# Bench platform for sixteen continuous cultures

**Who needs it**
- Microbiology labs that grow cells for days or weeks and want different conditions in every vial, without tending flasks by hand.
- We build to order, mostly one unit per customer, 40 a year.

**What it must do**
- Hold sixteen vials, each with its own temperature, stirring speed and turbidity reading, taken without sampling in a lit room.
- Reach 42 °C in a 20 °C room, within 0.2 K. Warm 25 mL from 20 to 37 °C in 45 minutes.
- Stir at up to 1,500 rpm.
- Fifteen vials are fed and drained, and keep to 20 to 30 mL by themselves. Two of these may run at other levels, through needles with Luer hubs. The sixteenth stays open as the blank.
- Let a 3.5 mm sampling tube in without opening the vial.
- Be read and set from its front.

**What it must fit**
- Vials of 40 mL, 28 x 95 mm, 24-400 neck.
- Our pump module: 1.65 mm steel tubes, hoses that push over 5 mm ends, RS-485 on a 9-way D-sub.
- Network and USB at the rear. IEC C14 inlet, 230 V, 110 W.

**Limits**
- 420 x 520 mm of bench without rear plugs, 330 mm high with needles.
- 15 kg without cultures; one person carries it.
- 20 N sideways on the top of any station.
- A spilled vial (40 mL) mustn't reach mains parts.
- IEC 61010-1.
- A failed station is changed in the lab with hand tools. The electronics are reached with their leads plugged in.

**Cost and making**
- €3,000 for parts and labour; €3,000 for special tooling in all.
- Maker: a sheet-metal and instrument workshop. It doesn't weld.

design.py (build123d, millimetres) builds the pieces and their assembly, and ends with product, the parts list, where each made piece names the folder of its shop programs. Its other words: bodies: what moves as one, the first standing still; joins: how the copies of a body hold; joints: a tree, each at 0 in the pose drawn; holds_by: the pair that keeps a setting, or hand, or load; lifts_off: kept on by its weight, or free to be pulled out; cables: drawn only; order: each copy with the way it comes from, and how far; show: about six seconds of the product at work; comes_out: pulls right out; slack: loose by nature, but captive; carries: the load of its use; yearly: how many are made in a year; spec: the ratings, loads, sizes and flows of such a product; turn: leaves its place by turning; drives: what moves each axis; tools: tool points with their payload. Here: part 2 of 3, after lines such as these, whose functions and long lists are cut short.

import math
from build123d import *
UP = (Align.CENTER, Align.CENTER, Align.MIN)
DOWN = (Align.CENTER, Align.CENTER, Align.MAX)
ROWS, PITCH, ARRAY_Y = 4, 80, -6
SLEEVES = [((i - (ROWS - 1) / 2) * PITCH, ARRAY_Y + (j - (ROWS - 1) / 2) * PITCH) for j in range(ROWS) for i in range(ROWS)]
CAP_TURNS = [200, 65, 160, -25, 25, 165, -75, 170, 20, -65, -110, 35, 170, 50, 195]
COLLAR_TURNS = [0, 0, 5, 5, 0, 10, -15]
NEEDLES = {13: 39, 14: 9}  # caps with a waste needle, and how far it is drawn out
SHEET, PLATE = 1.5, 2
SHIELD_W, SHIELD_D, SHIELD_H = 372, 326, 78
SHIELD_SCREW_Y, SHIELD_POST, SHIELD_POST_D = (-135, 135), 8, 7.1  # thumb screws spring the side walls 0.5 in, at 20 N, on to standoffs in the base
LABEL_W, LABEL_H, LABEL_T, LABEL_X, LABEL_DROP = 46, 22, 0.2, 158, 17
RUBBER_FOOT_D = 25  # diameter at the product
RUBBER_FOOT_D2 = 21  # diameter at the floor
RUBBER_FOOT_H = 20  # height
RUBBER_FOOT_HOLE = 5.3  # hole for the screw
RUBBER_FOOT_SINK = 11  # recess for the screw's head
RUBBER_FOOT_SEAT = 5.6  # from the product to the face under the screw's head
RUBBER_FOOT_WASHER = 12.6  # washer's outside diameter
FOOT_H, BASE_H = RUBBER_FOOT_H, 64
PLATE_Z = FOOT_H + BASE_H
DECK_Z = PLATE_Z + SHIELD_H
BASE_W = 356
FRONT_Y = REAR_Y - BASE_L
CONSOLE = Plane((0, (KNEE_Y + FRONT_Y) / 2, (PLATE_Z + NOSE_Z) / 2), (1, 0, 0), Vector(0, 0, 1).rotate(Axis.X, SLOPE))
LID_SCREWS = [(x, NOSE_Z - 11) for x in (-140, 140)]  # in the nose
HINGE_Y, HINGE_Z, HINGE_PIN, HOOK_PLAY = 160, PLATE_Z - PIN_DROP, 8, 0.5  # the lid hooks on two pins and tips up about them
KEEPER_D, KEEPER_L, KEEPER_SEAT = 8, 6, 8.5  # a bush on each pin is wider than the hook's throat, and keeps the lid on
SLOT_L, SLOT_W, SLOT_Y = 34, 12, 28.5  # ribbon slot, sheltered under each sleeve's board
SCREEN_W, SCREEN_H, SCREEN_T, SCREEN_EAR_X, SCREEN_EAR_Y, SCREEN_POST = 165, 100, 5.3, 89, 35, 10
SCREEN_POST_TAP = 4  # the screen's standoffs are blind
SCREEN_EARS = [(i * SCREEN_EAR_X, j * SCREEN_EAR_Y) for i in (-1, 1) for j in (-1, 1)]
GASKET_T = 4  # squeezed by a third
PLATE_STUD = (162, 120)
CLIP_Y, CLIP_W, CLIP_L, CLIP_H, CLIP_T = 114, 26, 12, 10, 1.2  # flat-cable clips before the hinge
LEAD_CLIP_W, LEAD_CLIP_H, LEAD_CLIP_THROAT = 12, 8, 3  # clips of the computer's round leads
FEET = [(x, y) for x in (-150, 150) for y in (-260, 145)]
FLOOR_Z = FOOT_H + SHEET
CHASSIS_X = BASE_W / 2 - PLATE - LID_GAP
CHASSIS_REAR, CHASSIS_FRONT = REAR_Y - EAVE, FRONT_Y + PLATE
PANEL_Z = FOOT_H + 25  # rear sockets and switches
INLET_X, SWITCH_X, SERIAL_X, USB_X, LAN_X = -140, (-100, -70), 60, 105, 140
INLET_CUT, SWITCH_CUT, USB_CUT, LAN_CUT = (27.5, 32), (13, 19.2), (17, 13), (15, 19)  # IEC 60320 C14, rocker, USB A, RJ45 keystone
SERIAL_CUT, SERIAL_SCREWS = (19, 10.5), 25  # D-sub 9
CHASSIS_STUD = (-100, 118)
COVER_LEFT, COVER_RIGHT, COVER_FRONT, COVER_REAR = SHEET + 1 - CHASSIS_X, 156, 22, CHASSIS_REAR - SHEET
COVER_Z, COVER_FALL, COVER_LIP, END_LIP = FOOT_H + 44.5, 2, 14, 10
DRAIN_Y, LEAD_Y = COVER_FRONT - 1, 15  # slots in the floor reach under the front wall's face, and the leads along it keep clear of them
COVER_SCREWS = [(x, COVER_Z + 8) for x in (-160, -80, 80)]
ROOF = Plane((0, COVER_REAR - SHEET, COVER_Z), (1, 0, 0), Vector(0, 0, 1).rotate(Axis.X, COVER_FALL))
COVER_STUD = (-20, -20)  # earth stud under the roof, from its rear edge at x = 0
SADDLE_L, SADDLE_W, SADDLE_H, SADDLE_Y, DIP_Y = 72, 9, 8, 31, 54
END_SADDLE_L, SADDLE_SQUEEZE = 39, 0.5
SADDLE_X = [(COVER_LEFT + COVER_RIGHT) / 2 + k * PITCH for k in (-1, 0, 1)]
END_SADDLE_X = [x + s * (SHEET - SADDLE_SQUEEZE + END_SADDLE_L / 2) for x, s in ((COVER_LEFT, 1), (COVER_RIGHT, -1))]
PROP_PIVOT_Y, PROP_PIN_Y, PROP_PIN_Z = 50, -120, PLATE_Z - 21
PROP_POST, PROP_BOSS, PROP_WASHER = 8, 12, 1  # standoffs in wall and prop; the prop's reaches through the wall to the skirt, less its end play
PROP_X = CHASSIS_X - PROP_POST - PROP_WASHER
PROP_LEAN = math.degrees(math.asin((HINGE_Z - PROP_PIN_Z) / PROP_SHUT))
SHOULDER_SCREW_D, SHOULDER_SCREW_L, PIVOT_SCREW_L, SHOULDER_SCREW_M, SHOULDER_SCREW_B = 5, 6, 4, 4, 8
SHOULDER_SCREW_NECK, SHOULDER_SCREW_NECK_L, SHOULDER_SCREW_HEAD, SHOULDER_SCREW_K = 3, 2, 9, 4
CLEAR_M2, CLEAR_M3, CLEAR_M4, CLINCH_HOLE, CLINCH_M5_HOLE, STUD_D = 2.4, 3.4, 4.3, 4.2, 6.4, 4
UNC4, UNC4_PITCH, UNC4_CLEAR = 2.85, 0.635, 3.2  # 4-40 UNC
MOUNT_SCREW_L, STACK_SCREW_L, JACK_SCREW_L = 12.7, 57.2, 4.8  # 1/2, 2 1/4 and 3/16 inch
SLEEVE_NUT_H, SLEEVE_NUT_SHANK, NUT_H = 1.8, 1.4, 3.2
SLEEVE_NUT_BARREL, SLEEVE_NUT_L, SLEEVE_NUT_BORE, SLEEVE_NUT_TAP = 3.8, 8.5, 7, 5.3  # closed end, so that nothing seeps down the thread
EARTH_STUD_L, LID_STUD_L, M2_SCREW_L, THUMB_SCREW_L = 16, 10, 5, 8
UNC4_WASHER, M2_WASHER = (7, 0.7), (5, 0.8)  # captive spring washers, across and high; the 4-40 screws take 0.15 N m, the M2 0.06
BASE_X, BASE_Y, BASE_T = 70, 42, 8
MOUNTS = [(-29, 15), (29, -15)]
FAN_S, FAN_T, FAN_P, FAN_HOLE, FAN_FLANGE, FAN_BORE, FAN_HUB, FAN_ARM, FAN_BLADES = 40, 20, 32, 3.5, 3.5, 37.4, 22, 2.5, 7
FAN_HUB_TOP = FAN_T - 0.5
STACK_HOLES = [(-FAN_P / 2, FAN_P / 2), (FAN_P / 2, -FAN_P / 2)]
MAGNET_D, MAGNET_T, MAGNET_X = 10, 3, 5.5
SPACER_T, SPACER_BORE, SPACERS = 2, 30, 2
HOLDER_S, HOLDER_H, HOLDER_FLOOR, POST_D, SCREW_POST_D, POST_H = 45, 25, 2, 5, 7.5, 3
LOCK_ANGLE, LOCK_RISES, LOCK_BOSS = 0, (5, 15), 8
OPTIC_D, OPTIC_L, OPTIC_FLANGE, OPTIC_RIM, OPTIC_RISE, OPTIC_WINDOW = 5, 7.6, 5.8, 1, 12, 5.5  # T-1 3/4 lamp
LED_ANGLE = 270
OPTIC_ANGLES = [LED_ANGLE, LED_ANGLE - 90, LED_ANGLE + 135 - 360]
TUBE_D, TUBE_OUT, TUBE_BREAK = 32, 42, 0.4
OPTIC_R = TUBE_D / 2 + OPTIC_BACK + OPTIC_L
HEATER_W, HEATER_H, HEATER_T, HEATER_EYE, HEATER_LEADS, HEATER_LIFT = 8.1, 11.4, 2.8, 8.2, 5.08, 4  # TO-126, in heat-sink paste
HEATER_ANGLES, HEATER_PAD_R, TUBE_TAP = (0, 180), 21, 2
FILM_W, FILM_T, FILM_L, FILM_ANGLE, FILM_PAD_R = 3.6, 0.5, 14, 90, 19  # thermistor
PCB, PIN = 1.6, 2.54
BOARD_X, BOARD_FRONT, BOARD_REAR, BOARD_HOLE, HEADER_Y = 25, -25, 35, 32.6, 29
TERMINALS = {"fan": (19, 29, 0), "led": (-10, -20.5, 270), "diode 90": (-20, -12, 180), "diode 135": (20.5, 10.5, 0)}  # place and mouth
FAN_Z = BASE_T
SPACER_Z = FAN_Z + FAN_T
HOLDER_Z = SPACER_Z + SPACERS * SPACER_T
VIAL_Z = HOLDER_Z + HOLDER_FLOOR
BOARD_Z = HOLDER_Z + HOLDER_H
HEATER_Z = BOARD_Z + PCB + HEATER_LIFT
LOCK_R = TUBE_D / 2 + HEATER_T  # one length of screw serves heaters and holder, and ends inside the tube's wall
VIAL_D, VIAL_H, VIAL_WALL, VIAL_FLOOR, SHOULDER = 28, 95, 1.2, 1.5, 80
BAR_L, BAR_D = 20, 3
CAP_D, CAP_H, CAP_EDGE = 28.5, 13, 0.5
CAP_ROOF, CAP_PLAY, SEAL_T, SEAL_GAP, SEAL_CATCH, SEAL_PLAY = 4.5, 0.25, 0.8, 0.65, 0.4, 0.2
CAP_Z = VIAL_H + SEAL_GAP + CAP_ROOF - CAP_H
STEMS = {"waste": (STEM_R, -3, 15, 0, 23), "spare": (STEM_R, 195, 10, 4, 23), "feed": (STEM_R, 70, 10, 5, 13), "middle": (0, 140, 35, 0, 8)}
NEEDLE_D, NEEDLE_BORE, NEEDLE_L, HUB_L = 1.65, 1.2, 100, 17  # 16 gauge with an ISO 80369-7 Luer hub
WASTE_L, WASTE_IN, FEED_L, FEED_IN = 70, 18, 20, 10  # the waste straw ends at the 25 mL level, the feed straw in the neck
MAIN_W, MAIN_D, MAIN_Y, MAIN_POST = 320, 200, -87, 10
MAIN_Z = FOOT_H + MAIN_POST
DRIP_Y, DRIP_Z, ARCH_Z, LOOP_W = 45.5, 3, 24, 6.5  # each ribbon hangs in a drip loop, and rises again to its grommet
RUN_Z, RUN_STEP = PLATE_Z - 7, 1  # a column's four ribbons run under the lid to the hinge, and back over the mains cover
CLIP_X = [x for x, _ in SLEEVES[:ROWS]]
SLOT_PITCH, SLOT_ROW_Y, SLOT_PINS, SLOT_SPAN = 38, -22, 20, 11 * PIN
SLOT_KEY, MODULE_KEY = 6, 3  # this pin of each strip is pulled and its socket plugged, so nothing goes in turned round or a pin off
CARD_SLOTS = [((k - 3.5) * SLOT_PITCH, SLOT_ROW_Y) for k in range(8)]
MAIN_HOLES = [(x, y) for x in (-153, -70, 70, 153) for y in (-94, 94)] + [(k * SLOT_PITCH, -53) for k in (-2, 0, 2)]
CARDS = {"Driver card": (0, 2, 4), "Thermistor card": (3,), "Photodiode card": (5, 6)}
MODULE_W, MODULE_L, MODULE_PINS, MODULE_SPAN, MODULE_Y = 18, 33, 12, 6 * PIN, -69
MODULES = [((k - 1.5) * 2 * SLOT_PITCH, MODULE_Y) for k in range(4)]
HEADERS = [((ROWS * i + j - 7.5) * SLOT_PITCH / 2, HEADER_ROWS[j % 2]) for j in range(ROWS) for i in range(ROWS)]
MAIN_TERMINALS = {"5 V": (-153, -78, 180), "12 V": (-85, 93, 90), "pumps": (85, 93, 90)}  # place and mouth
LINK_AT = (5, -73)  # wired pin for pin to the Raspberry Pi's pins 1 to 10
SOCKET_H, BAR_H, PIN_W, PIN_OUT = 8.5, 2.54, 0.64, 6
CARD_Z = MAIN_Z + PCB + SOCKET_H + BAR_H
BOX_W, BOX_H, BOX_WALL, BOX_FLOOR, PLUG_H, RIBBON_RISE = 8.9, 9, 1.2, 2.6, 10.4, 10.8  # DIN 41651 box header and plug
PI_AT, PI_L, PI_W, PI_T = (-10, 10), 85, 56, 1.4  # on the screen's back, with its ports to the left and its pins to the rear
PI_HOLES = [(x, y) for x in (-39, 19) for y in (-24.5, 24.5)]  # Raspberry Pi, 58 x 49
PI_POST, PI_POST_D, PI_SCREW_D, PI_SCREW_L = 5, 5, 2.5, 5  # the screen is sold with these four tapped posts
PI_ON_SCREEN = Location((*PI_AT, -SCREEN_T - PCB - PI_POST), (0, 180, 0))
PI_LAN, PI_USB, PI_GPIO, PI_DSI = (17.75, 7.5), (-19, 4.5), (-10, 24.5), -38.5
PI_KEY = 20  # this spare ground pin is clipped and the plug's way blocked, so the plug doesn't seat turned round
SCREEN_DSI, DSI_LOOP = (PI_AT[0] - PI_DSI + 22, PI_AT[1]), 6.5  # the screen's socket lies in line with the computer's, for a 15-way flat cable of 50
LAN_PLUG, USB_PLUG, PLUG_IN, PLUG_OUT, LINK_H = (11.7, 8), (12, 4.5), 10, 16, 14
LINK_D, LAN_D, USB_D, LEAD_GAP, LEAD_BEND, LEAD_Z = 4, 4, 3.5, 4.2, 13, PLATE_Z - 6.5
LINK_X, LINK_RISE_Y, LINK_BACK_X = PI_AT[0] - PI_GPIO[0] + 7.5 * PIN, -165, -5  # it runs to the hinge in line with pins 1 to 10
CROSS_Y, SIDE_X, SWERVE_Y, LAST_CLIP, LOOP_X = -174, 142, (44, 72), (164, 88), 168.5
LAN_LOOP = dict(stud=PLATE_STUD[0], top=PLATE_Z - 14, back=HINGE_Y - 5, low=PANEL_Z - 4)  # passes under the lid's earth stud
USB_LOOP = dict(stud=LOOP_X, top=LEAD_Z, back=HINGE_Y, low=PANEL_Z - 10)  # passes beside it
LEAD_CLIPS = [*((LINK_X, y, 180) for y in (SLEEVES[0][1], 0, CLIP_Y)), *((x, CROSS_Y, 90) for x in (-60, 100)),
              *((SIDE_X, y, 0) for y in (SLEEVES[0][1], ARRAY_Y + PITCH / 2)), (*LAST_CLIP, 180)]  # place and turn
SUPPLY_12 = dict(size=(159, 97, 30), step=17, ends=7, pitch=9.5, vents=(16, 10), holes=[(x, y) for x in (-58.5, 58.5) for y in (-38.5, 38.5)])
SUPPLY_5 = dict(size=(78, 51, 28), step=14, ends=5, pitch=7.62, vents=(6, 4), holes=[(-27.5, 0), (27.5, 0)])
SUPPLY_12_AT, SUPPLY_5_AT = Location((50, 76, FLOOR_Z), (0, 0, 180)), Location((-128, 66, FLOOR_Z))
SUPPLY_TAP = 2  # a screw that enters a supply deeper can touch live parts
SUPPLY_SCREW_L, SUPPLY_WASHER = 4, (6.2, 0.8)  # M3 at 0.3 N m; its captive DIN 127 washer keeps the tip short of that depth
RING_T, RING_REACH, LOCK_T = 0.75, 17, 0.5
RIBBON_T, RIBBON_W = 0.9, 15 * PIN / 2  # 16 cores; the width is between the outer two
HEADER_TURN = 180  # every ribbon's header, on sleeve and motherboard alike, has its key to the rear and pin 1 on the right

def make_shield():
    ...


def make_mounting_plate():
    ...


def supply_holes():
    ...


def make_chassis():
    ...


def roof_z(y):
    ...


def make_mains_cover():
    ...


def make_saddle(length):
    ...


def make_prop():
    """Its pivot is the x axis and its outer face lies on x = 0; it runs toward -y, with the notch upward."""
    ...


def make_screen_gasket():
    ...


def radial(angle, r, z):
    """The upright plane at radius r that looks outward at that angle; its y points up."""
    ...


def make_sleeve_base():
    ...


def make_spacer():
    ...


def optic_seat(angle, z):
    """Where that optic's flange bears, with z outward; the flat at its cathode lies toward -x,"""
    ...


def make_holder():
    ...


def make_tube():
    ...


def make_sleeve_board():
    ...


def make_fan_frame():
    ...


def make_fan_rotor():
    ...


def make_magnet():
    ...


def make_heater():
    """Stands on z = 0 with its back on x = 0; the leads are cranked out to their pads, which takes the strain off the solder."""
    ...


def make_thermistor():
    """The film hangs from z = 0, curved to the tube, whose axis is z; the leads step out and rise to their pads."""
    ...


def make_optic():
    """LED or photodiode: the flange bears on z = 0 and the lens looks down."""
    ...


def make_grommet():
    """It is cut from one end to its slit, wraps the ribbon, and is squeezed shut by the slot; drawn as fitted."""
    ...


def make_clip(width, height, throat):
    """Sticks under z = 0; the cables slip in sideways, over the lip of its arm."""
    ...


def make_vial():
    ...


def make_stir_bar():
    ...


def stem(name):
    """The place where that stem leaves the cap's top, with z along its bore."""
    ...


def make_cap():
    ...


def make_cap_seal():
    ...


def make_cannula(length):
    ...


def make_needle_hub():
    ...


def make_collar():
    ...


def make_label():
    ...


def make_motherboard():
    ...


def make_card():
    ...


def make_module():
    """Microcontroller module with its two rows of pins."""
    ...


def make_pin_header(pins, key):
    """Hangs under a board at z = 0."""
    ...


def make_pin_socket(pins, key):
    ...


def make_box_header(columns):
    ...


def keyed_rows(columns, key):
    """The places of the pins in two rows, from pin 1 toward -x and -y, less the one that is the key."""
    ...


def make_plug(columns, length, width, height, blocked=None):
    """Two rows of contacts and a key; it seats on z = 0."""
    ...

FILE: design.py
def make_computer():
    with BuildPart() as computer:
        with BuildSketch():
            RectangleRounded(PI_L, PI_W, 3)
            with Locations(*PI_HOLES):
                Circle(1.35, mode=Mode.SUBTRACT)
        extrude(amount=PI_T)
        with Locations((0, 0, PI_T)):
            with Locations((-13, 4)):  # processor
                Box(15, 15, 2.4, align=UP)
            with Locations((PI_DSI, 0)):
                Box(3, 22, 5.5, align=UP)
            with Locations(PI_GPIO):
                Box(20 * PIN, 2 * PIN, BAR_H, align=UP)
                with Locations(*keyed_rows(20, PI_KEY)):
                    Box(PIN_W, PIN_W, BAR_H + PIN_OUT, align=UP)
    return computer.part


def make_computer_ports():
    mouth = PI_L / 2 + 2
    with BuildPart() as ports:
        with Locations((mouth, PI_LAN[0], PI_T)):
            Box(21, 16, 13.5, align=(Align.MAX, Align.CENTER, Align.MIN))
        with Locations((mouth, PI_USB[0], PI_T), (mouth, PI_USB[0] + 18, PI_T)):
            Box(17, 14.5, 16, align=(Align.MAX, Align.CENTER, Align.MIN))
        with Locations((mouth, 0, PI_T)):
            Box(3, PI_W - 8, 1, align=(Align.MAX, Align.CENTER, Align.MIN))
        with BuildSketch(Plane.YZ.offset(mouth)):
            with Locations(PI_LAN):
                Rectangle(LAN_PLUG[0] - 0.02, LAN_PLUG[1] - 0.02)
            with Locations(PI_USB), GridLocations(18, 8.5, 2, 2, align=Align.MIN):
                Rectangle(USB_PLUG[0] - 0.02, USB_PLUG[1] - 0.02)
        extrude(amount=-PLUG_IN, mode=Mode.SUBTRACT)
    return ports.part


def make_data_plug(nose):
    with BuildPart() as plug:
        Box(*nose, PLUG_IN, align=DOWN)
        Box(nose[0] + 2, nose[1] + 2, PLUG_OUT, align=UP)
    return plug.part


def screen_posts():
    """The tips of the posts that carry the computer."""
    return [tuple((PI_ON_SCREEN * Pos(*hole)).position) for hole in PI_HOLES]


def make_screen():
    """The glass lies on z = 0; the controller board behind it carries the four ears, the DSI socket and the computer's posts."""
    with BuildPart() as screen:
        Box(SCREEN_W, SCREEN_H, SCREEN_T, align=DOWN)
        with BuildSketch(Plane.XY.offset(-SCREEN_T)):
            RectangleRounded(2 * SCREEN_EAR_X + 8, 2 * SCREEN_EAR_Y + 8, 3)
            with Locations(*SCREEN_EARS):
                Circle(1.6, mode=Mode.SUBTRACT)
        extrude(amount=-PCB)
        with Locations((*SCREEN_DSI, -SCREEN_T - PCB)):
            Box(5, 22, 2.5, align=DOWN)
        with Locations(*screen_posts()):
            Cylinder(PI_POST_D / 2, PI_POST, align=UP)
            Cylinder(PI_SCREW_D / 2, PI_POST, align=UP, mode=Mode.SUBTRACT)
    return screen.part


def supply_terminal(supply, k):
    """Where the wire enters terminal k."""
    length, width, height = supply["size"]
    return (length / 2 - supply["step"] / 2 + 0.35 * supply["pitch"], 3 - width / 2 + (k + 0.5) * supply["pitch"], height - 11.5)


def make_supply(size, step, ends, pitch, vents, holes):
    length, width, height = size
    with BuildPart() as supply:
        with Locations((-step / 2, 0, 0)):
            Box(length - step, width, height, align=UP)
            with Locations((0, 0, height)), GridLocations(8, 8, *vents):
                Box(4.5, 4.5, 1, align=DOWN, mode=Mode.SUBTRACT)
        Box(length, width, 1.5, align=UP)
        with Locations((length / 2 - step / 2 - 1, 3 - width / 2 + ends * pitch / 2, 0)):
            Box(step - 2, ends * pitch + 1.5, height - 13, align=UP)
            with GridLocations(0, pitch, 1, ends + 1):
                Box(step - 2, 1.5, height - 1.7, align=UP)
            with Locations((1, 0, height - 13)), GridLocations(0, pitch, 1, ends):
                Cylinder(0.35 * pitch, 2.5, align=UP)
        with Locations(*holes):
            Cylinder(1.5, SUPPLY_TAP, align=UP, mode=Mode.SUBTRACT)
    return supply.part


def make_terminal_cover(size, step, ends, pitch, **_):
    length, width, height = size
    with BuildPart() as cover:
        with Locations((length / 2, 3 - width / 2 + ends * pitch / 2, height - 0.5)):
            Box(step, ends * pitch + 1.5, 1.2, align=(Align.MAX, Align.CENTER, Align.MAX))
            Box(1.2, ends * pitch + 1.5, 7, align=(Align.MAX, Align.CENTER, Align.MAX))
    return cover.part


def snap_in(cut, rim, depth):
    """Body of a panel part: a rim on z = 0, a plug through the cut-out and two barbs behind the sheet."""
    with BuildPart() as body:
        with BuildSketch():
            RectangleRounded(cut[0] + 2 * rim, cut[1] + 2 * rim, 1)
        extrude(amount=2)
        Box(cut[0] - 0.3, cut[1] - 0.3, depth, align=DOWN)
        with BuildSketch(Plane.YZ):
            Polygon((cut[1] / 2 - 0.5, -SHEET - 0.05), (cut[1] / 2 - 0.5, -SHEET - 7), (cut[1] / 2 + 0.6, -SHEET - 0.05), align=None)
            mirror(about=Plane.YZ)
        extrude(amount=3, both=True)
    return body.part


INLET_DEPTH, SWITCH_DEPTH, JACK_DEPTH, SERIAL_DEPTH, TAB_L = 24, 12.5, 22, 9, 7.5
# IEC 60320 C14: seen from outside with the earth pin on top, the live pin is the left one
INLET_TABS, SWITCH_TABS = {"L": (-7, 3), "N": (7, 3), "E": (0, 7)}, ((0, 0), (0, -7))


def make_inlet():
    with BuildPart() as inlet:
        add(snap_in(INLET_CUT, 1.8, INLET_DEPTH))
        with BuildSketch(Plane.XY.offset(2)):
            with Locations((0, 5)):
                Polygon((-12.3, -8.3), (12.3, -8.3), (12.3, 3.3), (7.3, 8.3), (-7.3, 8.3), (-12.3, 3.3), align=None)
        extrude(amount=-16.5, mode=Mode.SUBTRACT)
        with Locations(*INLET_TABS.values()):
            Box(2, 4, INLET_DEPTH, align=DOWN)
            with Locations((0, 0, -INLET_DEPTH)):
                Box(0.8, 6.3, TAB_L, align=DOWN)
        with BuildSketch(Plane.XY.offset(2)):  # fuse drawer
            with Locations((0, -10.2)):
                Rectangle(24, 8)
                Rectangle(23, 7, mode=Mode.SUBTRACT)
        extrude(amount=-1.5, mode=Mode.SUBTRACT)
    return inlet.part


def make_switch_housing():
    with BuildPart() as housing:
        add(snap_in(SWITCH_CUT, 1, SWITCH_DEPTH))
        with Locations((0, 0, -4.6)):
            Box(SWITCH_CUT[0] - 1.7, SWITCH_CUT[1] - 2.3, 10, align=UP, mode=Mode.SUBTRACT)
        with Locations(Location((0, 0, 1), (0, 90, 0))):
            Cylinder(0.65, SWITCH_CUT[0] - 0.8, mode=Mode.SUBTRACT)
        with Locations(*[(x, y, -SWITCH_DEPTH) for x, y in SWITCH_TABS]):
            Box(4.8, 0.8, TAB_L, align=DOWN)
    return housing.part


def make_switch_rocker():
    r = SWITCH_CUT[1] / 2 - 1.3
    with BuildPart() as rocker:
        with BuildSketch(Plane.YZ):
            Circle(r)
            Polygon((0, 1.3), (-r, 2.8), (-r, -2), (r, -2), (r, 2.8), align=None, mode=Mode.INTERSECT)
        extrude(amount=SWITCH_CUT[0] / 2 - 1, both=True)
        Cylinder(0.6, SWITCH_CUT[0] - 0.9, rotation=(0, 90, 0))
    return rocker.part


def make_panel_jack(cut, mouth):
    with BuildPart() as jack:
        add(snap_in(cut, 2, JACK_DEPTH))
        Box(*mouth, 2 * PLUG_IN, mode=Mode.SUBTRACT)
    return jack.part


def make_serial_socket():
    """The flange bears on the sheet's inside, at z = 0."""
    with BuildPart() as socket:
        with BuildSketch():
            RectangleRounded(31, 12.5, 1)
            with GridLocations(SERIAL_SCREWS, 0, 2, 1):
                Circle(UNC4 / 2, mode=Mode.SUBTRACT)
        extrude(amount=-4)
        Box(18, 10, SERIAL_DEPTH, align=DOWN)
        with BuildSketch() as shell:
            Trapezoid(17, 8, 100)
            fillet(shell.vertices(), 2)
        extrude(amount=6)
        with Locations(*[(2.77 * (k - 2), 1.42) for k in range(5)], *[(2.77 * (k - 1.5), -1.42) for k in range(4)]):
            Cylinder(0.55, 6, align=UP, mode=Mode.SUBTRACT)
    return socket.part


def make_ring_terminal():
    with BuildPart() as terminal:
        with BuildSketch():
            Circle(4)
            Rectangle(8, 2.8, align=(Align.MIN, Align.CENTER))
            Circle(2.15, mode=Mode.SUBTRACT)
        extrude(amount=RING_T)
        with BuildSketch(Plane.YZ.offset(7)):
            with Locations((0, 2.15)):
                Circle(2.15)
        extrude(amount=RING_REACH - 7)
    return terminal.part


# ---------------------------------------------------------------- fasteners

def make_screw(d, length, head_d, head_h, key, button=False):
    with BuildPart() as screw:
        Cylinder(head_d / 2, head_h, align=UP)
        if button:
            fillet(screw.edges().sort_by(Axis.Z)[-1], 0.75 * head_h)
        Cylinder(d / 2, length, align=DOWN)
        with BuildSketch(Plane.XY.offset(head_h)):
            RegularPolygon(key / 2, 6, major_radius=False)
        extrude(amount=-0.55 * head_h, mode=Mode.SUBTRACT)
    return screw.part


def make_washer_screw(d, length, head_d, head_h, key, washer):
    """Cap screw with a captive washer, which bears on z = 0."""
    with BuildPart() as screw:
        Cylinder(washer[0] / 2, washer[1], align=UP)
        with Locations((0, 0, washer[1])):
            add(make_screw(d, length, head_d, head_h, key))
    return screw.part


def make_thumb_screw():
    head_d, head_h, grooves = 16, 3.5, 46
    with BuildPart() as screw:
        Cylinder(head_d / 2, head_h, align=UP)
        chamfer(screw.edges().filter_by(GeomType.CIRCLE), 0.4)
        with PolarLocations(head_d / 2, grooves):
            Box(0.6, 0.6, head_h, rotation=(0, 0, 45), align=UP, mode=Mode.SUBTRACT)
        Cylinder(2, THUMB_SCREW_L, align=DOWN)
    return screw.part


def make_shoulder_screw(length):
    """The shoulder's end seats on z = 0."""
    with BuildPart() as screw:
        with Locations((0, 0, length)):
            add(make_screw(SHOULDER_SCREW_D, length, SHOULDER_SCREW_HEAD, SHOULDER_SCREW_K, 2.5))
        Cylinder(SHOULDER_SCREW_NECK / 2, SHOULDER_SCREW_NECK_L, align=DOWN)
        with Locations((0, 0, -SHOULDER_SCREW_NECK_L)):
            Cylinder(SHOULDER_SCREW_M / 2, SHOULDER_SCREW_B - SHOULDER_SCREW_NECK_L, align=DOWN)
    return screw.part


def make_jack_screw():
    with BuildPart() as screw:
        with BuildSketch():
            RegularPolygon(4.75 / 2, 6, major_radius=False)
        extrude(amount=4.8)
        Cylinder(UNC4 / 2, JACK_SCREW_L, align=DOWN)
        with Locations((0, 0, 4.8)):
            Hole(UNC4 / 2, 4)
    return screw.part


def make_clinch_nut(d, shank, across, height):
    with BuildPart() as nut:
        Cylinder(across / 2, height, align=UP)
        Cylinder(shank / 2, 0.9, align=DOWN)
        Hole(d / 2)
    return nut.part


def make_sleeve_nut():
    with BuildPart() as nut:
        Cylinder(6.3 / 2, SLEEVE_NUT_H, align=UP)
        Cylinder(SLEEVE_NUT_BARREL / 2, SLEEVE_NUT_L, align=UP)
        Cylinder(CLINCH_HOLE / 2, SLEEVE_NUT_SHANK, align=DOWN)
        with Locations((0, 0, -SLEEVE_NUT_SHANK)):
            Cylinder(UNC4 / 2, SLEEVE_NUT_BORE, align=UP, mode=Mode.SUBTRACT)
    return nut.part


def make_standoff(d, height, across=CLINCH_HOLE, blind=None):
    with BuildPart() as standoff:
        Cylinder(across / 2, height, align=UP)
        with Locations((0, 0, height)):
            Hole(d / 2, blind)
    return standoff.part


def make_stud(length):
    with BuildPart() as stud:
        Cylinder(STUD_D / 2, length, align=UP)
    return stud.part


def make_nut():
    with BuildPart() as nut:
        with BuildSketch():
            RegularPolygon(3.5, 6, major_radius=False)
        extrude(amount=NUT_H)
        Hole(STUD_D / 2)
    return nut.part


def make_washer(bore, across, t):
    with BuildPart() as washer:
        Cylinder(across / 2, t, align=UP)
        Hole(bore / 2)
    return washer.part


def make_lock_washer():
    with BuildPart() as washer:
        with BuildSketch():
            Circle(4)
            Circle(2.15, mode=Mode.SUBTRACT)
            with PolarLocations(4, 11):
                Rectangle(2, 0.3, mode=Mode.SUBTRACT)
        extrude(amount=LOCK_T)
    return washer.part


def make_rubber_foot_foot():
    with BuildPart() as foot:
        with Locations((0, 0, -RUBBER_FOOT_H / 2)):
            Cone(RUBBER_FOOT_D2 / 2, RUBBER_FOOT_D / 2, RUBBER_FOOT_H)
        fillet(foot.edges().group_by(Axis.Z)[0], 0.08 * RUBBER_FOOT_H + 0.3)
        with Locations((0, 0, -RUBBER_FOOT_H / 2)):
            Cylinder(RUBBER_FOOT_HOLE / 2, RUBBER_FOOT_H, mode=Mode.SUBTRACT)
        with Locations((0, 0, -(RUBBER_FOOT_H + RUBBER_FOOT_SEAT) / 2)):
            Cylinder(RUBBER_FOOT_SINK / 2, RUBBER_FOOT_H - RUBBER_FOOT_SEAT, mode=Mode.SUBTRACT)
        with Locations((0, 0, 0.5 - RUBBER_FOOT_SEAT)):
            Cylinder(RUBBER_FOOT_WASHER / 2, 1, mode=Mode.SUBTRACT)  # the washer, moulded in
    return foot.part


def make_rubber_foot_washer():
    with BuildPart() as washer:
        with Locations((0, 0, 0.5 - RUBBER_FOOT_SEAT)):
            Cylinder(RUBBER_FOOT_WASHER / 2, 1)
            Cylinder(RUBBER_FOOT_HOLE / 2, 1, mode=Mode.SUBTRACT)
    return washer.part


# ---------------------------------------------------------------- places

FLIP = Rot(180, 0, 0)
STATIONS = [Pos(x, y, PLATE_Z) for x, y in SLEEVES]
VIALS = [at * Location((0, 0, VIAL_Z), (0, 0, turn)) for at, turn in zip(STATIONS, CAP_TURNS + [0])]
CAPS = [at * Pos(0, 0, CAP_Z) for at in VIALS[:len(CAP_TURNS)]]
STRAW_CAPS = [k for k in range(len(CAPS)) if k not in NEEDLES]
NEEDLE_PLACES = [CAPS[k] * stem("waste") * Pos(0, 0, STEMS["waste"][-1] + out) for k, out in NEEDLES.items()]
MAIN = Pos(0, MAIN_Y, MAIN_Z)
MAIN_TOP = MAIN * Pos(0, 0, PCB)
MAIN_LINK = MAIN_TOP * Location((*LINK_AT, 0), (0, 0, -90))
CARD_ORDER = [slot for slots in CARDS.values() for slot in slots]
SCREEN = CONSOLE.location * Pos(0, 0, SCREEN_T - SCREEN_POST)
PI = SCREEN * PI_ON_SCREEN
PI_LINK = PI * Pos(*PI_GPIO, PI_T + BAR_H)
PI_PLUGS = [PI * Plane((PI_L / 2 + 2, y, z), (0, 1, 0), (1, 0, 0)).location for y, z in (PI_LAN, PI_USB)]
NOSE_SCREWS = [Location((x, FRONT_Y, z), (90, 0, 0)) for x, z in LID_SCREWS]
REAR_SCREWS = [Location((x, CHASSIS_REAR, z), (-90, 0, 0)) for x, z in COVER_SCREWS]
SHIELD_SCREWS = [Location((s * SHIELD_W / 2, y, HINGE_Z), (0, s * 90, 0)) for s in (-1, 1) for y in SHIELD_SCREW_Y]
HINGE_PINS = [Location((s * (CHASSIS_X - SHEET), HINGE_Y, HINGE_Z), (0, s * 90, 0)) for s in (-1, 1)]
SADDLE_LINE = Location((0, SADDLE_Y, roof_z(SADDLE_Y)), (COVER_FALL, 0, 0))
PROP_PIN = Location((CHASSIS_X - PROP_POST, PROP_PIN_Y, PROP_PIN_Z), (0, -90, 0))
PROP_PIVOT = Location((PROP_X - PLATE + PROP_BOSS, PROP_PIVOT_Y, HINGE_Z), (0, 90, 0))
PROP_WASHERS = [*(PROP_PIN * Pos(0, 0, z) for z in (0, PLATE + PROP_WASHER, PLATE + 2 * PROP_WASHER)),  # each shoulder keeps 1 of end play
                PROP_PIVOT * Pos(0, 0, PIVOT_SCREW_L - PROP_WASHER)]
CHASSIS_EARTH = Pos(*CHASSIS_STUD, FLOOR_Z)
BOND_Z = RING_T + LOCK_T + NUT_H  # the inlet's earth has the first nut to itself
CHASSIS_RINGS = [CHASSIS_EARTH * Location((0, 0, z), (0, 0, turn)) for z, turn in ((0, 150), *((BOND_Z + k * RING_T, turn) for k, turn in enumerate((345, 300, 65, 25))))]
PLATE_EARTH = Pos(*PLATE_STUD, PLATE_Z - PLATE) * FLIP
PLATE_RING = PLATE_EARTH * Rot(0, 0, -90)
COVER_EARTH = ROOF.location * Pos(*COVER_STUD, -SHEET) * FLIP
RINGS = [*CHASSIS_RINGS, PLATE_RING, COVER_EARTH]
EARTH_STACKS = [at * Pos(0, 0, RING_T) for at in (CHASSIS_RINGS[0], CHASSIS_RINGS[-1], PLATE_RING, COVER_EARTH)]


def rear(x):
    """A place on the outside of the rear wall, with z outward and y up."""
    return Plane((x, CHASSIS_REAR, PANEL_Z), (-1, 0, 0), (0, 1, 0)).location


if __name__ == "__main__":
    base, fan_frame, fan_rotor, magnet = make_sleeve_base(), make_fan_frame(), make_fan_rotor(), make_magnet()
    spacer, holder, tube, sleeve_board = make_spacer(), make_holder(), make_tube(), make_sleeve_board()

    heater, thermistor, optic, grommet = make_heater(), make_thermistor(), make_optic(), make_grommet()
    vial, bar, cap, seal, collar = make_vial(), make_stir_bar(), make_cap(), make_cap_seal(), make_collar()
    waste, feed, needle, hub = make_cannula(WASTE_L), make_cannula(FEED_L), make_cannula(NEEDLE_L), make_needle_hub()
    box_header, ribbon_plug, link_plug = make_box_header(8), make_plug(8, 24.9, 6.1, PLUG_H), make_plug(5, 5 * PIN, 2 * PIN, LINK_H)
    card, card_header, card_socket = make_card(), make_pin_header(SLOT_PINS, SLOT_KEY), make_pin_socket(SLOT_PINS, SLOT_KEY)
    module, module_socket = make_module(), make_pin_socket(MODULE_PINS, MODULE_KEY)
    housing, rocker, foot, foot_washer = make_switch_housing(), make_switch_rocker(), make_rubber_foot_foot(), make_rubber_foot_washer()
    ring, lock_washer, nut, thumb_screw = make_ring_terminal(), make_lock_washer(), make_nut(), make_thumb_screw()
    clip, lead_clip = make_clip(CLIP_W, CLIP_H, CLIP_T), make_clip(LEAD_CLIP_W, LEAD_CLIP_H, LEAD_CLIP_THROAT)
    sleeve_nut, saddle, end_saddle = make_sleeve_nut(), make_saddle(SADDLE_L), make_saddle(END_SADDLE_L)
    keeper, prop_washer, screen_screw = make_washer(CLEAR_M4, KEEPER_D, KEEPER_L), make_washer(5.3, 10, PROP_WASHER), make_screw(3, 5, 5.7, 1.65, 2, True)
    mount_screw, stack_screw = (make_washer_screw(UNC4, length, 4.65, 2.85, 2.38, UNC4_WASHER) for length in (MOUNT_SCREW_L, STACK_SCREW_L))
    m2_screw, supply_screw, jack_screw = make_washer_screw(TUBE_TAP, M2_SCREW_L, 3.8, 2, 1.5, M2_WASHER), make_washer_screw(3, SUPPLY_SCREW_L, 5.5, 3, 2.5, SUPPLY_WASHER), make_jack_screw()
    m3_screw, pi_screw, foot_screw = make_screw(3, 6, 5.7, 1.65, 2, True), make_screw(PI_SCREW_D, PI_SCREW_L, 4.7, 1.3, 1.5, True), make_screw(5, 10, 9.5, 2.75, 3, True)
    wall_nut, foot_nut = make_clinch_nut(3, CLINCH_HOLE, 6.3, 1.5), make_clinch_nut(5, CLINCH_M5_HOLE, 8.7, 2)
    main_post, screen_post = make_standoff(3, MAIN_POST), make_standoff(3, SCREEN_POST, blind=SCREEN_POST_TAP)
    hinge_pin, shield_post = make_standoff(3, HINGE_PIN), make_standoff(4, SHIELD_POST, SHIELD_POST_D)
    assembly = Compound(children=[
        Location() * make_chassis(),  # Chassis-1
        Location() * make_mounting_plate(),  # Mounting plate-1
        Pos(0, 0, DECK_Z) * make_shield(),  # Shield-1
        Location((LABEL_X, -SHIELD_D / 2, DECK_Z - LABEL_DROP), (90, 0, 0)) * make_label(),  # Label-1
        *[Pos(x, y, FOOT_H) * foot for x, y in FEET],  # Foot
        *[Pos(x, y, FOOT_H) * foot_washer for x, y in FEET],  # Foot washer
        *[Pos(x, y, FLOOR_Z) * foot_nut for x, y in FEET],  # Foot nut
        *[Pos(x, y, FOOT_H - RUBBER_FOOT_SEAT) * FLIP * foot_screw for x, y in FEET],  # Foot screw
        *[at * Pos(0, 0, -PLATE - SHEET) * FLIP * wall_nut for at in NOSE_SCREWS],  # Wall nut
        *[at * m3_screw for at in NOSE_SCREWS],  # Wall screw
        *[at * hinge_pin for at in HINGE_PINS],  # Hinge pin
        *[at * Pos(0, 0, HINGE_PIN - KEEPER_L) * keeper for at in HINGE_PINS],  # Hinge bush
        *[at * Pos(0, 0, HINGE_PIN) * m3_screw for at in HINGE_PINS],  # Hinge screw
        *[at * Pos(0, 0, (BASE_W - SHIELD_W) / 2 - PLATE) * shield_post for at in SHIELD_SCREWS],  # Shield standoff
        *[at * thumb_screw for at in SHIELD_SCREWS],  # Shield screw
        Location() * make_mains_cover(),  # Mains cover-1
        *[at * Pos(0, 0, -2 * SHEET) * FLIP * wall_nut for at in REAR_SCREWS],  # Cover nut
        *[at * m3_screw for at in REAR_SCREWS],  # Cover screw
        *[SADDLE_LINE * Pos(x, 0) * saddle for x in SADDLE_X],  # Ribbon saddle
        *[SADDLE_LINE * Pos(x, 0) * end_saddle for x in END_SADDLE_X],  # End saddle
        Location((PROP_X, PROP_PIVOT_Y, HINGE_Z), (PROP_LEAN, 0, 0)) * make_prop(),  # Prop-1
        PROP_PIN * Pos(0, 0, -PROP_POST) * make_standoff(4, PROP_POST, SHIELD_POST_D),  # Prop standoff-1
        PROP_PIVOT * Pos(0, 0, -PROP_BOSS) * make_standoff(4, PROP_BOSS, SHIELD_POST_D),  # Prop boss-1
        PROP_PIN * make_shoulder_screw(SHOULDER_SCREW_L),  # Prop screw-1
        PROP_PIVOT * make_shoulder_screw(PIVOT_SCREW_L),  # Pivot screw-1
        *[at * prop_washer for at in PROP_WASHERS],  # Prop washer
        *[Pos(x, CLIP_Y, PLATE_Z - PLATE) * clip for x in CLIP_X],  # Ribbon clip
        *[Location((x, y, PLATE_Z - PLATE), (0, 0, turn)) * lead_clip for x, y, turn in LEAD_CLIPS],  # Lead clip
        *[at * Pos(0, SLOT_Y) * grommet for at in STATIONS],  # Grommet
        *[at * Pos(x, y, -PLATE) * FLIP * sleeve_nut for at in STATIONS for x, y in MOUNTS],  # Sleeve nut
        *[at * base for at in STATIONS],  # Sleeve base
        *[at * Pos(x, y, BASE_T) * mount_screw for at in STATIONS for x, y in MOUNTS],  # Sleeve screw
        *[at * Pos(0, 0, FAN_Z) * fan_frame for at in STATIONS],  # Fan frame
        *[at * Pos(0, 0, FAN_Z) * fan_rotor for at in STATIONS],  # Fan rotor
        *[at * Pos(s * MAGNET_X, 0, FAN_Z + FAN_HUB_TOP) * magnet for at in STATIONS for s in (-1, 1)],  # Magnet
        *[at * Pos(0, 0, SPACER_Z + k * SPACER_T) * spacer for at in STATIONS for k in range(SPACERS)],  # Spacer
        *[at * Pos(0, 0, HOLDER_Z) * holder for at in STATIONS],  # Holder
        *[at * Pos(0, 0, VIAL_Z) * tube for at in STATIONS],  # Tube
        *[at * Pos(0, 0, BOARD_Z) * sleeve_board for at in STATIONS],  # Sleeve board
        *[at * Pos(x, y, BOARD_Z + PCB) * stack_screw for at in STATIONS for x, y in STACK_HOLES],  # Stack screw
        *[at * Rot(0, 0, angle) * Pos(TUBE_D / 2, 0, HEATER_Z) * heater for at in STATIONS for angle in HEATER_ANGLES],  # Heater
        *[at * radial(angle, LOCK_R, HEATER_Z + HEATER_EYE).location * m2_screw for at in STATIONS for angle in HEATER_ANGLES],  # Heater screw
        *[at * radial(LOCK_ANGLE, LOCK_R, VIAL_Z + z).location * m2_screw for at in STATIONS for z in LOCK_RISES],  # Tube screw
        *[at * Location((0, 0, BOARD_Z - POST_H + 1), (0, 0, FILM_ANGLE)) * thermistor for at in STATIONS],  # Thermistor
        *[at * optic_seat(LED_ANGLE, VIAL_Z) * optic for at in STATIONS],  # Infrared LED
        *[at * optic_seat(angle, VIAL_Z) * optic for at in STATIONS for angle in OPTIC_ANGLES[1:]],  # Photodiode
        *[at * Location((0, HEADER_Y, BOARD_Z + PCB), (0, 0, HEADER_TURN)) * box_header for at in STATIONS],  # Sleeve header
        *[at * Location((0, HEADER_Y, BOARD_Z + PCB + BOX_FLOOR), (0, 0, HEADER_TURN)) * ribbon_plug for at in STATIONS],  # Sleeve plug
        *[at * vial for at in VIALS],  # Vial
        *[at * Pos(0, 0, VIAL_Z + VIAL_FLOOR + BAR_D / 2) * bar for at in STATIONS],  # Stir bar
        *[at * cap for at in CAPS],  # Cap
        *[at * Pos(0, 0, CAP_H - CAP_ROOF - SEAL_T) * seal for at in CAPS],  # Cap seal
        *[CAPS[k] * stem("waste") * Pos(0, 0, WASTE_IN) * waste for k in STRAW_CAPS],  # Waste straw
        *[at * stem("feed") * Pos(0, 0, FEED_IN) * feed for at in CAPS],  # Feed straw
        *[at * needle for at in NEEDLE_PLACES],  # Needle
        *[at * hub for at in NEEDLE_PLACES],  # Needle hub
        *[at * Location((0, 0, SHIELD_H), (0, 0, turn)) * collar for at, turn in zip(STATIONS, COLLAR_TURNS)],  # Collar
        *[Pos(x, MAIN_Y + y, FOOT_H) * main_post for x, y in MAIN_HOLES],  # Board standoff
        MAIN * make_motherboard(),  # Motherboard-1
        *[MAIN_TOP * Pos(x, y) * m3_screw for x, y in MAIN_HOLES],  # Board screw
        *[MAIN_TOP * Location((x, y, 0), (0, 0, HEADER_TURN)) * box_header for x, y in HEADERS],  # Vial header
        *[MAIN_TOP * Location((x, y, BOX_FLOOR), (0, 0, HEADER_TURN)) * ribbon_plug for x, y in HEADERS],  # Vial plug
        *[MAIN_TOP * Pos(x + s * SLOT_SPAN / 2, y) * card_socket for x, y in CARD_SLOTS for s in (-1, 1)],  # Card socket
        *[Pos(CARD_SLOTS[k][0], MAIN_Y + SLOT_ROW_Y, CARD_Z) * card for k in CARDS["Driver card"]],  # Driver card
        *[Pos(CARD_SLOTS[k][0], MAIN_Y + SLOT_ROW_Y, CARD_Z) * card for k in CARDS["Thermistor card"]],  # Thermistor card
        *[Pos(CARD_SLOTS[k][0], MAIN_Y + SLOT_ROW_Y, CARD_Z) * card for k in CARDS["Photodiode card"]],  # Photodiode card
        *[Pos(CARD_SLOTS[k][0] + s * SLOT_SPAN / 2, MAIN_Y + SLOT_ROW_Y, CARD_Z) * card_header for k in CARD_ORDER for s in (-1, 1)],  # Card header
        *[MAIN_TOP * Pos(x + s * MODULE_SPAN / 2, y) * module_socket for x, y in MODULES for s in (-1, 1)],  # Module socket
        *[Pos(x, MAIN_Y + y, CARD_Z) * module for x, y in MODULES],  # Microcontroller module
        MAIN_LINK * make_box_header(5),  # Link header-1
        MAIN_LINK * Pos(0, 0, BOX_FLOOR) * link_plug,  # Link plug-1
        PI_LINK * make_plug(20, 21 * PIN, 2 * PIN, LINK_H, PI_KEY),  # Computer plug-1
        PI * make_computer(),  # Computer-1
        PI * make_computer_ports(),  # Computer ports-1
        *[PI * Pos(x, y, PI_T) * pi_screw for x, y in PI_HOLES],  # Computer screw
        PI_PLUGS[0] * make_data_plug(LAN_PLUG),  # Network plug-1
        PI_PLUGS[1] * make_data_plug(USB_PLUG),  # USB plug-1
        *[CONSOLE.location * Pos(x, y) * FLIP * screen_post for x, y in SCREEN_EARS],  # Screen standoff
        CONSOLE.location * Pos(0, 0, -PLATE - GASKET_T) * make_screen_gasket(),  # Screen gasket-1
        SCREEN * make_screen(),  # Touchscreen-1
        *[SCREEN * Pos(x, y, -SCREEN_T - PCB) * FLIP * screen_screw for x, y in SCREEN_EARS],  # Screen screw
        SUPPLY_12_AT * make_supply(**SUPPLY_12),  # Supply 12 V-1
        SUPPLY_12_AT * make_terminal_cover(**SUPPLY_12),  # Terminal cover 12 V-1
        SUPPLY_5_AT * make_supply(**SUPPLY_5),  # Supply 5 V-1
        SUPPLY_5_AT * make_terminal_cover(**SUPPLY_5),  # Terminal cover 5 V-1
        *[Pos(x, y, FOOT_H) * FLIP * supply_screw for x, y in supply_holes()],  # Supply screw
        rear(INLET_X) * make_inlet(),  # Mains inlet-1
        *[rear(x) * housing for x in SWITCH_X],  # Switch housing
        *[rear(x) * Location((0, 0, 1), (10, 0, 0)) * rocker for x in SWITCH_X],  # Switch rocker
        rear(LAN_X) * make_panel_jack(LAN_CUT, LAN_PLUG),  # Network socket-1
        rear(USB_X) * make_panel_jack(USB_CUT, USB_PLUG),  # USB socket-1
        rear(SERIAL_X) * Pos(0, 0, -SHEET) * make_serial_socket(),  # Serial socket-1
        *[rear(SERIAL_X + s * SERIAL_SCREWS / 2) * jack_screw for s in (-1, 1)],  # Jack screw
        CHASSIS_EARTH * Pos(0, 0, -SHEET) * make_stud(EARTH_STUD_L),  # Earth stud-1
        PLATE_EARTH * Pos(0, 0, -PLATE) * make_stud(LID_STUD_L),  # Lid stud-1
        COVER_EARTH * Pos(0, 0, -SHEET) * make_stud(LID_STUD_L),  # Cover stud-1
        *[at * ring for at in RINGS],  # Ring terminal
        *[at * lock_washer for at in EARTH_STACKS],  # Lock washer
        *[at * Pos(0, 0, LOCK_T) * nut for at in EARTH_STACKS],  # Earth nut
    ])


# ---------------------------------------------------------------- wiring
# Mains, 230 V, 0.5 A: inlet with a T 3.15 A fuse, one rocker in the live core of each supply, insulated receptacles on all tabs.
# The 12 V rocker is fed through the 5 V rocker, so the heaters have no supply while the controller has none.
# Earth goes from the inlet to the chassis stud, and from there by a lead each to both supplies, the mounting plate and the mains cover.
# The cover is bare zinc and has a stud of its own; its lead is long enough for it to be lifted off, still earthed.
# Spills: blind nuts, drip loops and sealing grommets keep them above the plate, whose rim leads them off at the sides.
# A leak on the mains cover leaves the ribbons at their low point behind the saddles. The end lips keep it on the roof,
# and it runs through the saddles' gaps and down the front wall into the floor's drains. All boards made here are varnished.
# 12 V, 12.5 A supply: 16 heater pairs of 0.3 A and 16 fans of 0.1 A (0.2 A at the start); each ribbon has a 0.75 A resetting fuse.
# The heaters' module keeps two of the 16 pairs off at any time, each in turn, which holds the inlet's power under 110 W.
# 5 V, 5 A supply, set to 5.1 V: 16 LEDs of 0.045 A behind a 1.1 A resetting fuse, four modules, and computer with screen, 2.5 A, behind a 3 A one.
# 3.3 V, 0.8 A regulator on the motherboard: analogue cards, RS-485 transceivers and bias, and each sleeve's sensors through 1 kohm of their own.
# Each sleeve's 16-way ribbon, pin n to pin n: fan to the driver card in slot 1, heaters to slot 3, LED to slot 5,
# thermistor to the analogue card in slot 4; slots 2 (tachometer) and 8 are spare.
# Link lead, pin for pin: 2 and 4 +5 V, 6 and 9 ground, each 0.5 mm2; 7 driver enable, 8 TXD, 10 RXD. Its plug covers all 40 pins, and is keyed at pin 20.
# RS-485 leaves the housing at the pump module's socket: an SM712 TVS array at its terminal on the motherboard clamps A and B to ground.
# The computer rides on the screen's back, so the DSI cable, which also feeds the screen, is 50 long and never moves.
# There are no brakes or encoders. Either rocker cuts all drives and heaters, and the driver outputs wake up off.
# A watchdog on each driver card turns its outputs off 1 s after its module stops scanning; the heaters' module scans the thermistors.
# A shorted MOSFET leaves one pair on, 3.6 W, which lifts its tube about 30 K, so there is no thermal cut-out.
# Ribbons, link, network and USB leads and the lid's earth all cross at the hinge, so the lid opens with everything plugged in.

def wire(d, colour, *corners, at=Location()):
    """A lead along straight runs through the corners, each rounded to three diameters or more."""
    points = [(at * Pos(*corner)).position for corner in corners]
    ways = [(b - a).normalized() for a, b in zip(points, points[1:])]
    through = [(points[0], ways[0])]
    for corner, before, after in zip(points[1:], ways, ways[1:]):
        back = max(3.2 * d, 3) * math.tan(math.radians(before.get_angle(after)) / 2)
        through += [(corner - before * back, before), (corner + after * back, after)]
    through.append((points[-1], ways[-1]))
    return {"d": d, "finish": f"{colour} plastic", "through": [["base", [round(v, 2) for v in p], [round(v, 3) for v in w]] for p, w in through]}


def on(place, *point):
    return tuple((place * Pos(*point)).position)


def terminal_mouth(name, side, out=0):
    x, y, angle = TERMINALS[name]
    return on(Location((x, y, BOARD_Z + PCB + 3), (0, 0, angle)), 3.1 + out, side * PIN / 2, 0)


def sleeve_leads(at):
    leads = []
    for side, colour in ((1, "red"), (-1, "black")):
        rise, y, z = BOARD_X + 8, side * PIN / 4, FAN_Z + 0.65
        end = terminal_mouth("fan", side)
        leads.append(wire(1, colour, (FAN_HUB / 2, y, z), (rise, y, z), (rise, y, z + 10), (rise, end[1], end[2] - 12), (rise, *end[1:]), end, at=at))
        for angle, name in zip(OPTIC_ANGLES, ("led", "diode 90", "diode 135")):
            lamp = radial(angle, OPTIC_R, VIAL_Z + OPTIC_RISE).location
            start, turn = on(lamp, side * PIN / 2, 0, 3), on(lamp, side * PIN / 2, 0, 16 if angle % 90 else 6.5)
            over = terminal_mouth(name, side, 6.4)
            leads.append(wire(0.8, colour, start, turn, over, terminal_mouth(name, side), at=at))
    return leads


def over_roof(layer):
    """Side view of a flat lead that lies on the mains cover, and climbs from its low point over a saddle."""
    lift = RIBBON_T / 2 + layer + 0.1
    return [*((y, roof_z(y) + lift) for y in (CLIP_Y, DIP_Y)), *((SADDLE_Y + s * SADDLE_W / 2, roof_z(SADDLE_Y) + SADDLE_H + lift) for s in (1, -1))]


def ribbon(k):
    # A flat cable of sixteen cores; only the outer two are drawn, and the red one is pin 1 at both ends
    (x, y), (u, v), layer = SLEEVES[k], HEADERS[k], (ROWS - 1 - k // ROWS) * RUN_STEP
    high, low, slot, v = PLATE_Z + BOARD_Z + PCB + RIBBON_RISE, MAIN_Z + PCB + RIBBON_RISE, y + SLOT_Y, MAIN_Y + v
    drip, rise, turn = y + DRIP_Y, y + DRIP_Y - LOOP_W, HINGE_Y - layer
    back = lambda y: roof_z(y) + RIBBON_T / 2 + layer + 0.1
    loop = (x, drip, high), (x, drip, PLATE_Z + DRIP_Z), (x, rise, PLATE_Z + DRIP_Z), (x, rise, PLATE_Z + ARCH_Z - LOOP_W), (x, slot, PLATE_Z + ARCH_Z)
    under = (x, slot, RUN_Z - layer), (x, turn, RUN_Z - layer), (x, turn, back(turn))
    fanned = [(x + (u - x) * (CLIP_Y - y) / (CLIP_Y - SADDLE_Y + SADDLE_W / 2), y, z) for y, z in over_roof(layer)]
    corners = (x, y + HEADER_Y + 3, high), *loop, *under, *fanned, (u, v + 8, back(v + 8)), (u, v + 8, low), (u, v + 3, low)
    return [wire(RIBBON_T, colour, *corners, at=Pos(edge * RIBBON_W / 2, 0, 0)) for edge, colour in ((1, "red"), (-1, "grey"))]


def main_mouth(name, k, ways=2):
    x, y, angle = MAIN_TERMINALS[name]
    return on(MAIN_TOP * Location((x, y, 4.5), (0, 0, angle)), 4.6, ((ways - 1) / 2 - k) * 2 * PIN, 0)


def base_leads():
    t12 = [on(SUPPLY_12_AT, *supply_terminal(SUPPLY_12, k)) for k in range(SUPPLY_12["ends"])]  # L, N, earth, -, -, +, +
    t5 = [on(SUPPLY_5_AT, *supply_terminal(SUPPLY_5, k)) for k in reversed(range(SUPPLY_5["ends"]))]  # L, N, earth, -, +
    inlet = {name: on(rear(INLET_X), x, y, 1 - INLET_DEPTH - TAB_L) for name, (x, y) in INLET_TABS.items()}
    rocker5, rocker12 = ([on(rear(u), x, y, 1 - SWITCH_DEPTH - TAB_L) for x, y in SWITCH_TABS] for u in SWITCH_X)
    rings = [[on(at, RING_REACH + out, 0, 2.15) for out in (0, 9)] for at in RINGS]
    ahead = lambda p, dx=0, dy=0, dz=0: (p[0] + dx, p[1] + dy, p[2] + dz)
    up = lambda x, y, h: (x, y, FLOOR_Z + h)
    m12, m5 = ([main_mouth(name, k) for k in (0, 1)] for name in ("12 V", "5 V"))
    return [
        wire(2, "brown", inlet["L"], ahead(inlet["L"], dy=-20), (rocker5[0][0], inlet["L"][1] - 20, rocker5[0][2]), rocker5[0]),
        wire(2, "brown", ahead(rocker5[1], 1.2), ahead(rocker5[1], 1.2, -14), ahead(rocker12[0], dy=-14), rocker12[0]),
        wire(2, "brown", rocker5[1], ahead(rocker5[1], dy=-20), up(t5[0][0] + 16, 92, 20), ahead(t5[0], 16), t5[0]),
        wire(2, "brown", rocker12[1], ahead(rocker12[1], dy=-14), ahead(t12[0], -22), t12[0]),
        wire(2, "blue", inlet["N"], ahead(inlet["N"], dy=-36), up(t5[1][0] + 20, 96, 25), ahead(t5[1], 20), t5[1]),
        wire(2, "blue", ahead(t5[1], dy=-2), ahead(t5[1], 27, -2), ahead(t12[1], -18), t12[1]),
        wire(2, "green", inlet["E"], ahead(inlet["E"], dy=-12), up(-158, 112, 18), up(-142, 132, 3), rings[0][1], rings[0][0]),
        wire(2, "green", rings[1][0], rings[1][1], ahead(t12[2], -24, 0, -10), ahead(t12[2], -10), t12[2]),
        wire(2, "green", rings[2][0], rings[2][1], ahead(t5[2], 32, 12, -6), ahead(t5[2], 24), t5[2]),
        wire(2, "green", rings[3][0], rings[3][1], up(-70, 156, 5), up(PLATE_STUD[0], 156, 5), up(PLATE_STUD[0], 136, 22), (PLATE_STUD[0], 158, PLATE_Z - 22),
             (PLATE_STUD[0], 158, rings[5][0][2]), rings[5][0]),
        wire(2, "green", rings[4][0], rings[4][1], up(-40, rings[6][0][1], 10), up(30, rings[6][0][1], 10), (30, *rings[6][0][1:]), rings[6][0]),
        wire(2.6, "black", t12[3], ahead(t12[3], -24), up(t12[3][0] - 24, 34, 16), (m12[1][0], 34, m12[1][2]), m12[1]),
        wire(2.6, "yellow", t12[5], ahead(t12[5], -16), up(t12[5][0] - 16, 31, 23), up(m12[0][0], 31, 18), m12[0]),
        *[wire(2, colour, t5[4 - k], ahead(t5[4 - k], 15 + 7 * k), up(t5[0][0] + 15 + 7 * k, LEAD_Y, 7 - 3 * k), up(-165 - 4 * k, LEAD_Y, 7 - 3 * k), (-165 - 4 * k, *m5[k][1:]), m5[k])
          for k, colour in enumerate(("red", "black"))],
    ]


def link_lead():
    """From the motherboard over a saddle to the hinge, and forward under the lid to the computer."""
    start, end = on(MAIN_LINK, 0, 0, BOX_FLOOR + LINK_H), on(PI_LINK, -7.5 * PIN, 0, LINK_H)
    _, dip_y, dip_z = on(PI_LINK, 0, 0, LINK_H + 9)
    turn, lying = HINGE_Y - LINK_D, COVER_Z + LINK_D / 2
    saddle = over_roof(ROWS * RUN_STEP + (LINK_D - RIBBON_T) / 2)[:1:-1]
    roof = (MAIN_Y, lying), *saddle, (DIP_Y, roof_z(DIP_Y) + LINK_D / 2 + 0.1), (turn, lying)
    lid = (turn, LEAD_Z), (LINK_RISE_Y, LEAD_Z), (LINK_RISE_Y, dip_z), (dip_y, dip_z)
    return wire(LINK_D, "black", start, (*start[:2], lying), *((LINK_BACK_X, *p) for p in roof), *((LINK_X, *p) for p in lid), end)

def port_lead(plug, socket_x, d, colour, side, stud, top, back, low):
    """From the computer under the lid to a rear socket; side is 1 for the outer of the two leads, and -1 for the inner."""
    start, end = on(plug, 0, 0, PLUG_OUT), on(rear(socket_x), 0, 0, -JACK_DEPTH)
    off, (x, y) = side * LEAD_GAP / 2, LAST_CLIP
    left, cross, inward = start[0] - LEAD_BEND - LEAD_GAP / 2 - off, CROSS_Y - off, end[1] - 15
    lid = (left, cross), (SIDE_X + off, cross), (SIDE_X + off, SWERVE_Y[0] - off / 2), (x + off, SWERVE_Y[1] - off / 2), (x + off, y + CLIP_L - 3)
    loop = (stud, PLATE_STUD[1] - 7, top), (LOOP_X, PLATE_STUD[1] + 14, top), (LOOP_X, back, top), (LOOP_X, back, low), (LOOP_X, inward, low)
    return wire(d, colour, start, (left, *start[1:]), (left, cross, LEAD_Z - 2 * LEAD_BEND), *((*p, LEAD_Z) for p in lid), *loop, (socket_x, inward, end[2]), end)


def data_leads():
    leads = [link_lead(), port_lead(PI_PLUGS[0], LAN_X, LAN_D, "blue", -1, **LAN_LOOP), port_lead(PI_PLUGS[1], USB_X, USB_D, "black", 1, **USB_LOOP)]
    for k, colour in enumerate(("white", "green", "black")):  # RS-485 A, B and ground, round the mains cover's open end to the pump module's socket
        start, end = main_mouth("pumps", k, 3), on(rear(SERIAL_X), 2.77 * (1 - k), 1.42, -SHEET - SERIAL_DEPTH)
        x, y, z = COVER_RIGHT + 6, 138, FLOOR_Z + 2 + 1.5 * k
        leads.append(wire(1.2, colour, start, (start[0], LEAD_Y, start[2]), (x, LEAD_Y, z), (x, y, z), (end[0] + 20, y, z), (end[0], y, end[2]), end))
    over = PI_T + 5.5 + DSI_LOOP
    return leads + [wire(0.3, "white", on(PI, PI_DSI, 0, PI_T + 5.5), on(PI, PI_DSI, 0, over),
                         on(SCREEN, *SCREEN_DSI, PI_ON_SCREEN.position.Z - over), on(SCREEN, *SCREEN_DSI, -SCREEN_T - PCB - 2.5))]


# ---------------------------------------------------------------- product

def copies(name, *numbers):
    return [f"{name}-{n}" for n in numbers]


def every(name, count):
    return copies(name, *range(1, count + 1))


def pair(name, n):
    return copies(name, 2 * n - 1, 2 * n)


def put(names, way=(0, 0, 1), travel=30):
    return {"put": [names] if isinstance(names, str) else names, "from": list(way), "travel": travel}


def male(d, pitch, length):
    return {"male": True, "d": d, "pitch": pitch, "from": [0, 0, 0], "to": [0, 0, -length]}


def female(d, pitch, x, y, z0, z1):
    return {"male": False, "d": d, "pitch": pitch, "from": [x, y, z0], "to": [x, y, z1]}


def bought(name, material, finish, grams, **more):
    return {"bought": name, "material": material, "finish": finish, "grams": grams, **more}


def made(name, material, finish):
    return {name: {"folder": name.lower().replace(" ", "_"), "material": material, "finish": finish}}


NUMBERS = range(1, len(SLEEVES) + 1)
CAPPED = range(1, len(CAPS) + 1)
BELOW, BEHIND, BEFORE, LEFT, RIGHT = (0, 0, -1), (0, 1, 0), (0, -1, 0), (-1, 0, 0), (1, 0, 0)
UNDER_CONSOLE = tuple(-CONSOLE.z_dir)
CARD_NAMES = [name for kind, slots in CARDS.items() for name in every(kind, len(slots))]
CLIP_NAMES = [*every("Ribbon clip", len(CLIP_X)), *every("Lead clip", len(LEAD_CLIPS))]
SADDLE_NAMES = [*every("Ribbon saddle", len(SADDLE_X)), *every("End saddle", len(END_SADDLE_X))]
POWDER = "#1c1d21 paint"
FOOT = "rubber foot 25 x 20, screw hole M5, 14 kg"
FAN = "axial fan 40 x 40 x 20, ribbed frame, 12 V, 15 m3/h, 0.1 A, brushless motor"
NEEDLE = "blunt needle 16 G x 100 with Luer hub"
COMPUTER = "Raspberry Pi single-board computer, 5 V 2 A"
ROCKER = "snap-in mains rocker switch, 1-pole, 250 V 10 A"
SUPPLY_12_NAME, SUPPLY_5_NAME = "enclosed power supply 12 V 150 W, 12.5 A, 159 x 97 x 30", "enclosed power supply 5 V 25 W, 5 A, 78 x 51 x 28"


def outward(angle):
    return tuple(radial(angle, 0, 0).z_dir)


def waste_line(n):
    if n - 1 in NEEDLES:
        k = list(NEEDLES).index(n - 1) + 1
        return [f"Needle-{k}", f"Needle hub-{k}"]
    return [f"Waste straw-{STRAW_CAPS.index(n - 1) + 1}"]


def sleeve_joins(n):
    return [
        *[[magnet, f"Fan rotor-{n}", "glue"] for magnet in pair("Magnet", n)],
        *[[part, f"Holder-{n}", "glue"] for part in (f"Infrared LED-{n}", *pair("Photodiode", n))],
        [f"Thermistor-{n}", f"Tube-{n}", "glue"],
        *[[part, f"Sleeve board-{n}", "solder"] for part in (f"Sleeve header-{n}", f"Thermistor-{n}", *pair("Heater", n))],
        [f"Grommet-{n}", "Mounting plate-1", "snap"], [f"Vial header-{n}", "Motherboard-1", "solder"],
        [f"Sleeve plug-{n}", f"Sleeve header-{n}", "press"], [f"Vial plug-{n}", f"Vial header-{n}", "press"],  # plugged, held by spring contacts
    ]
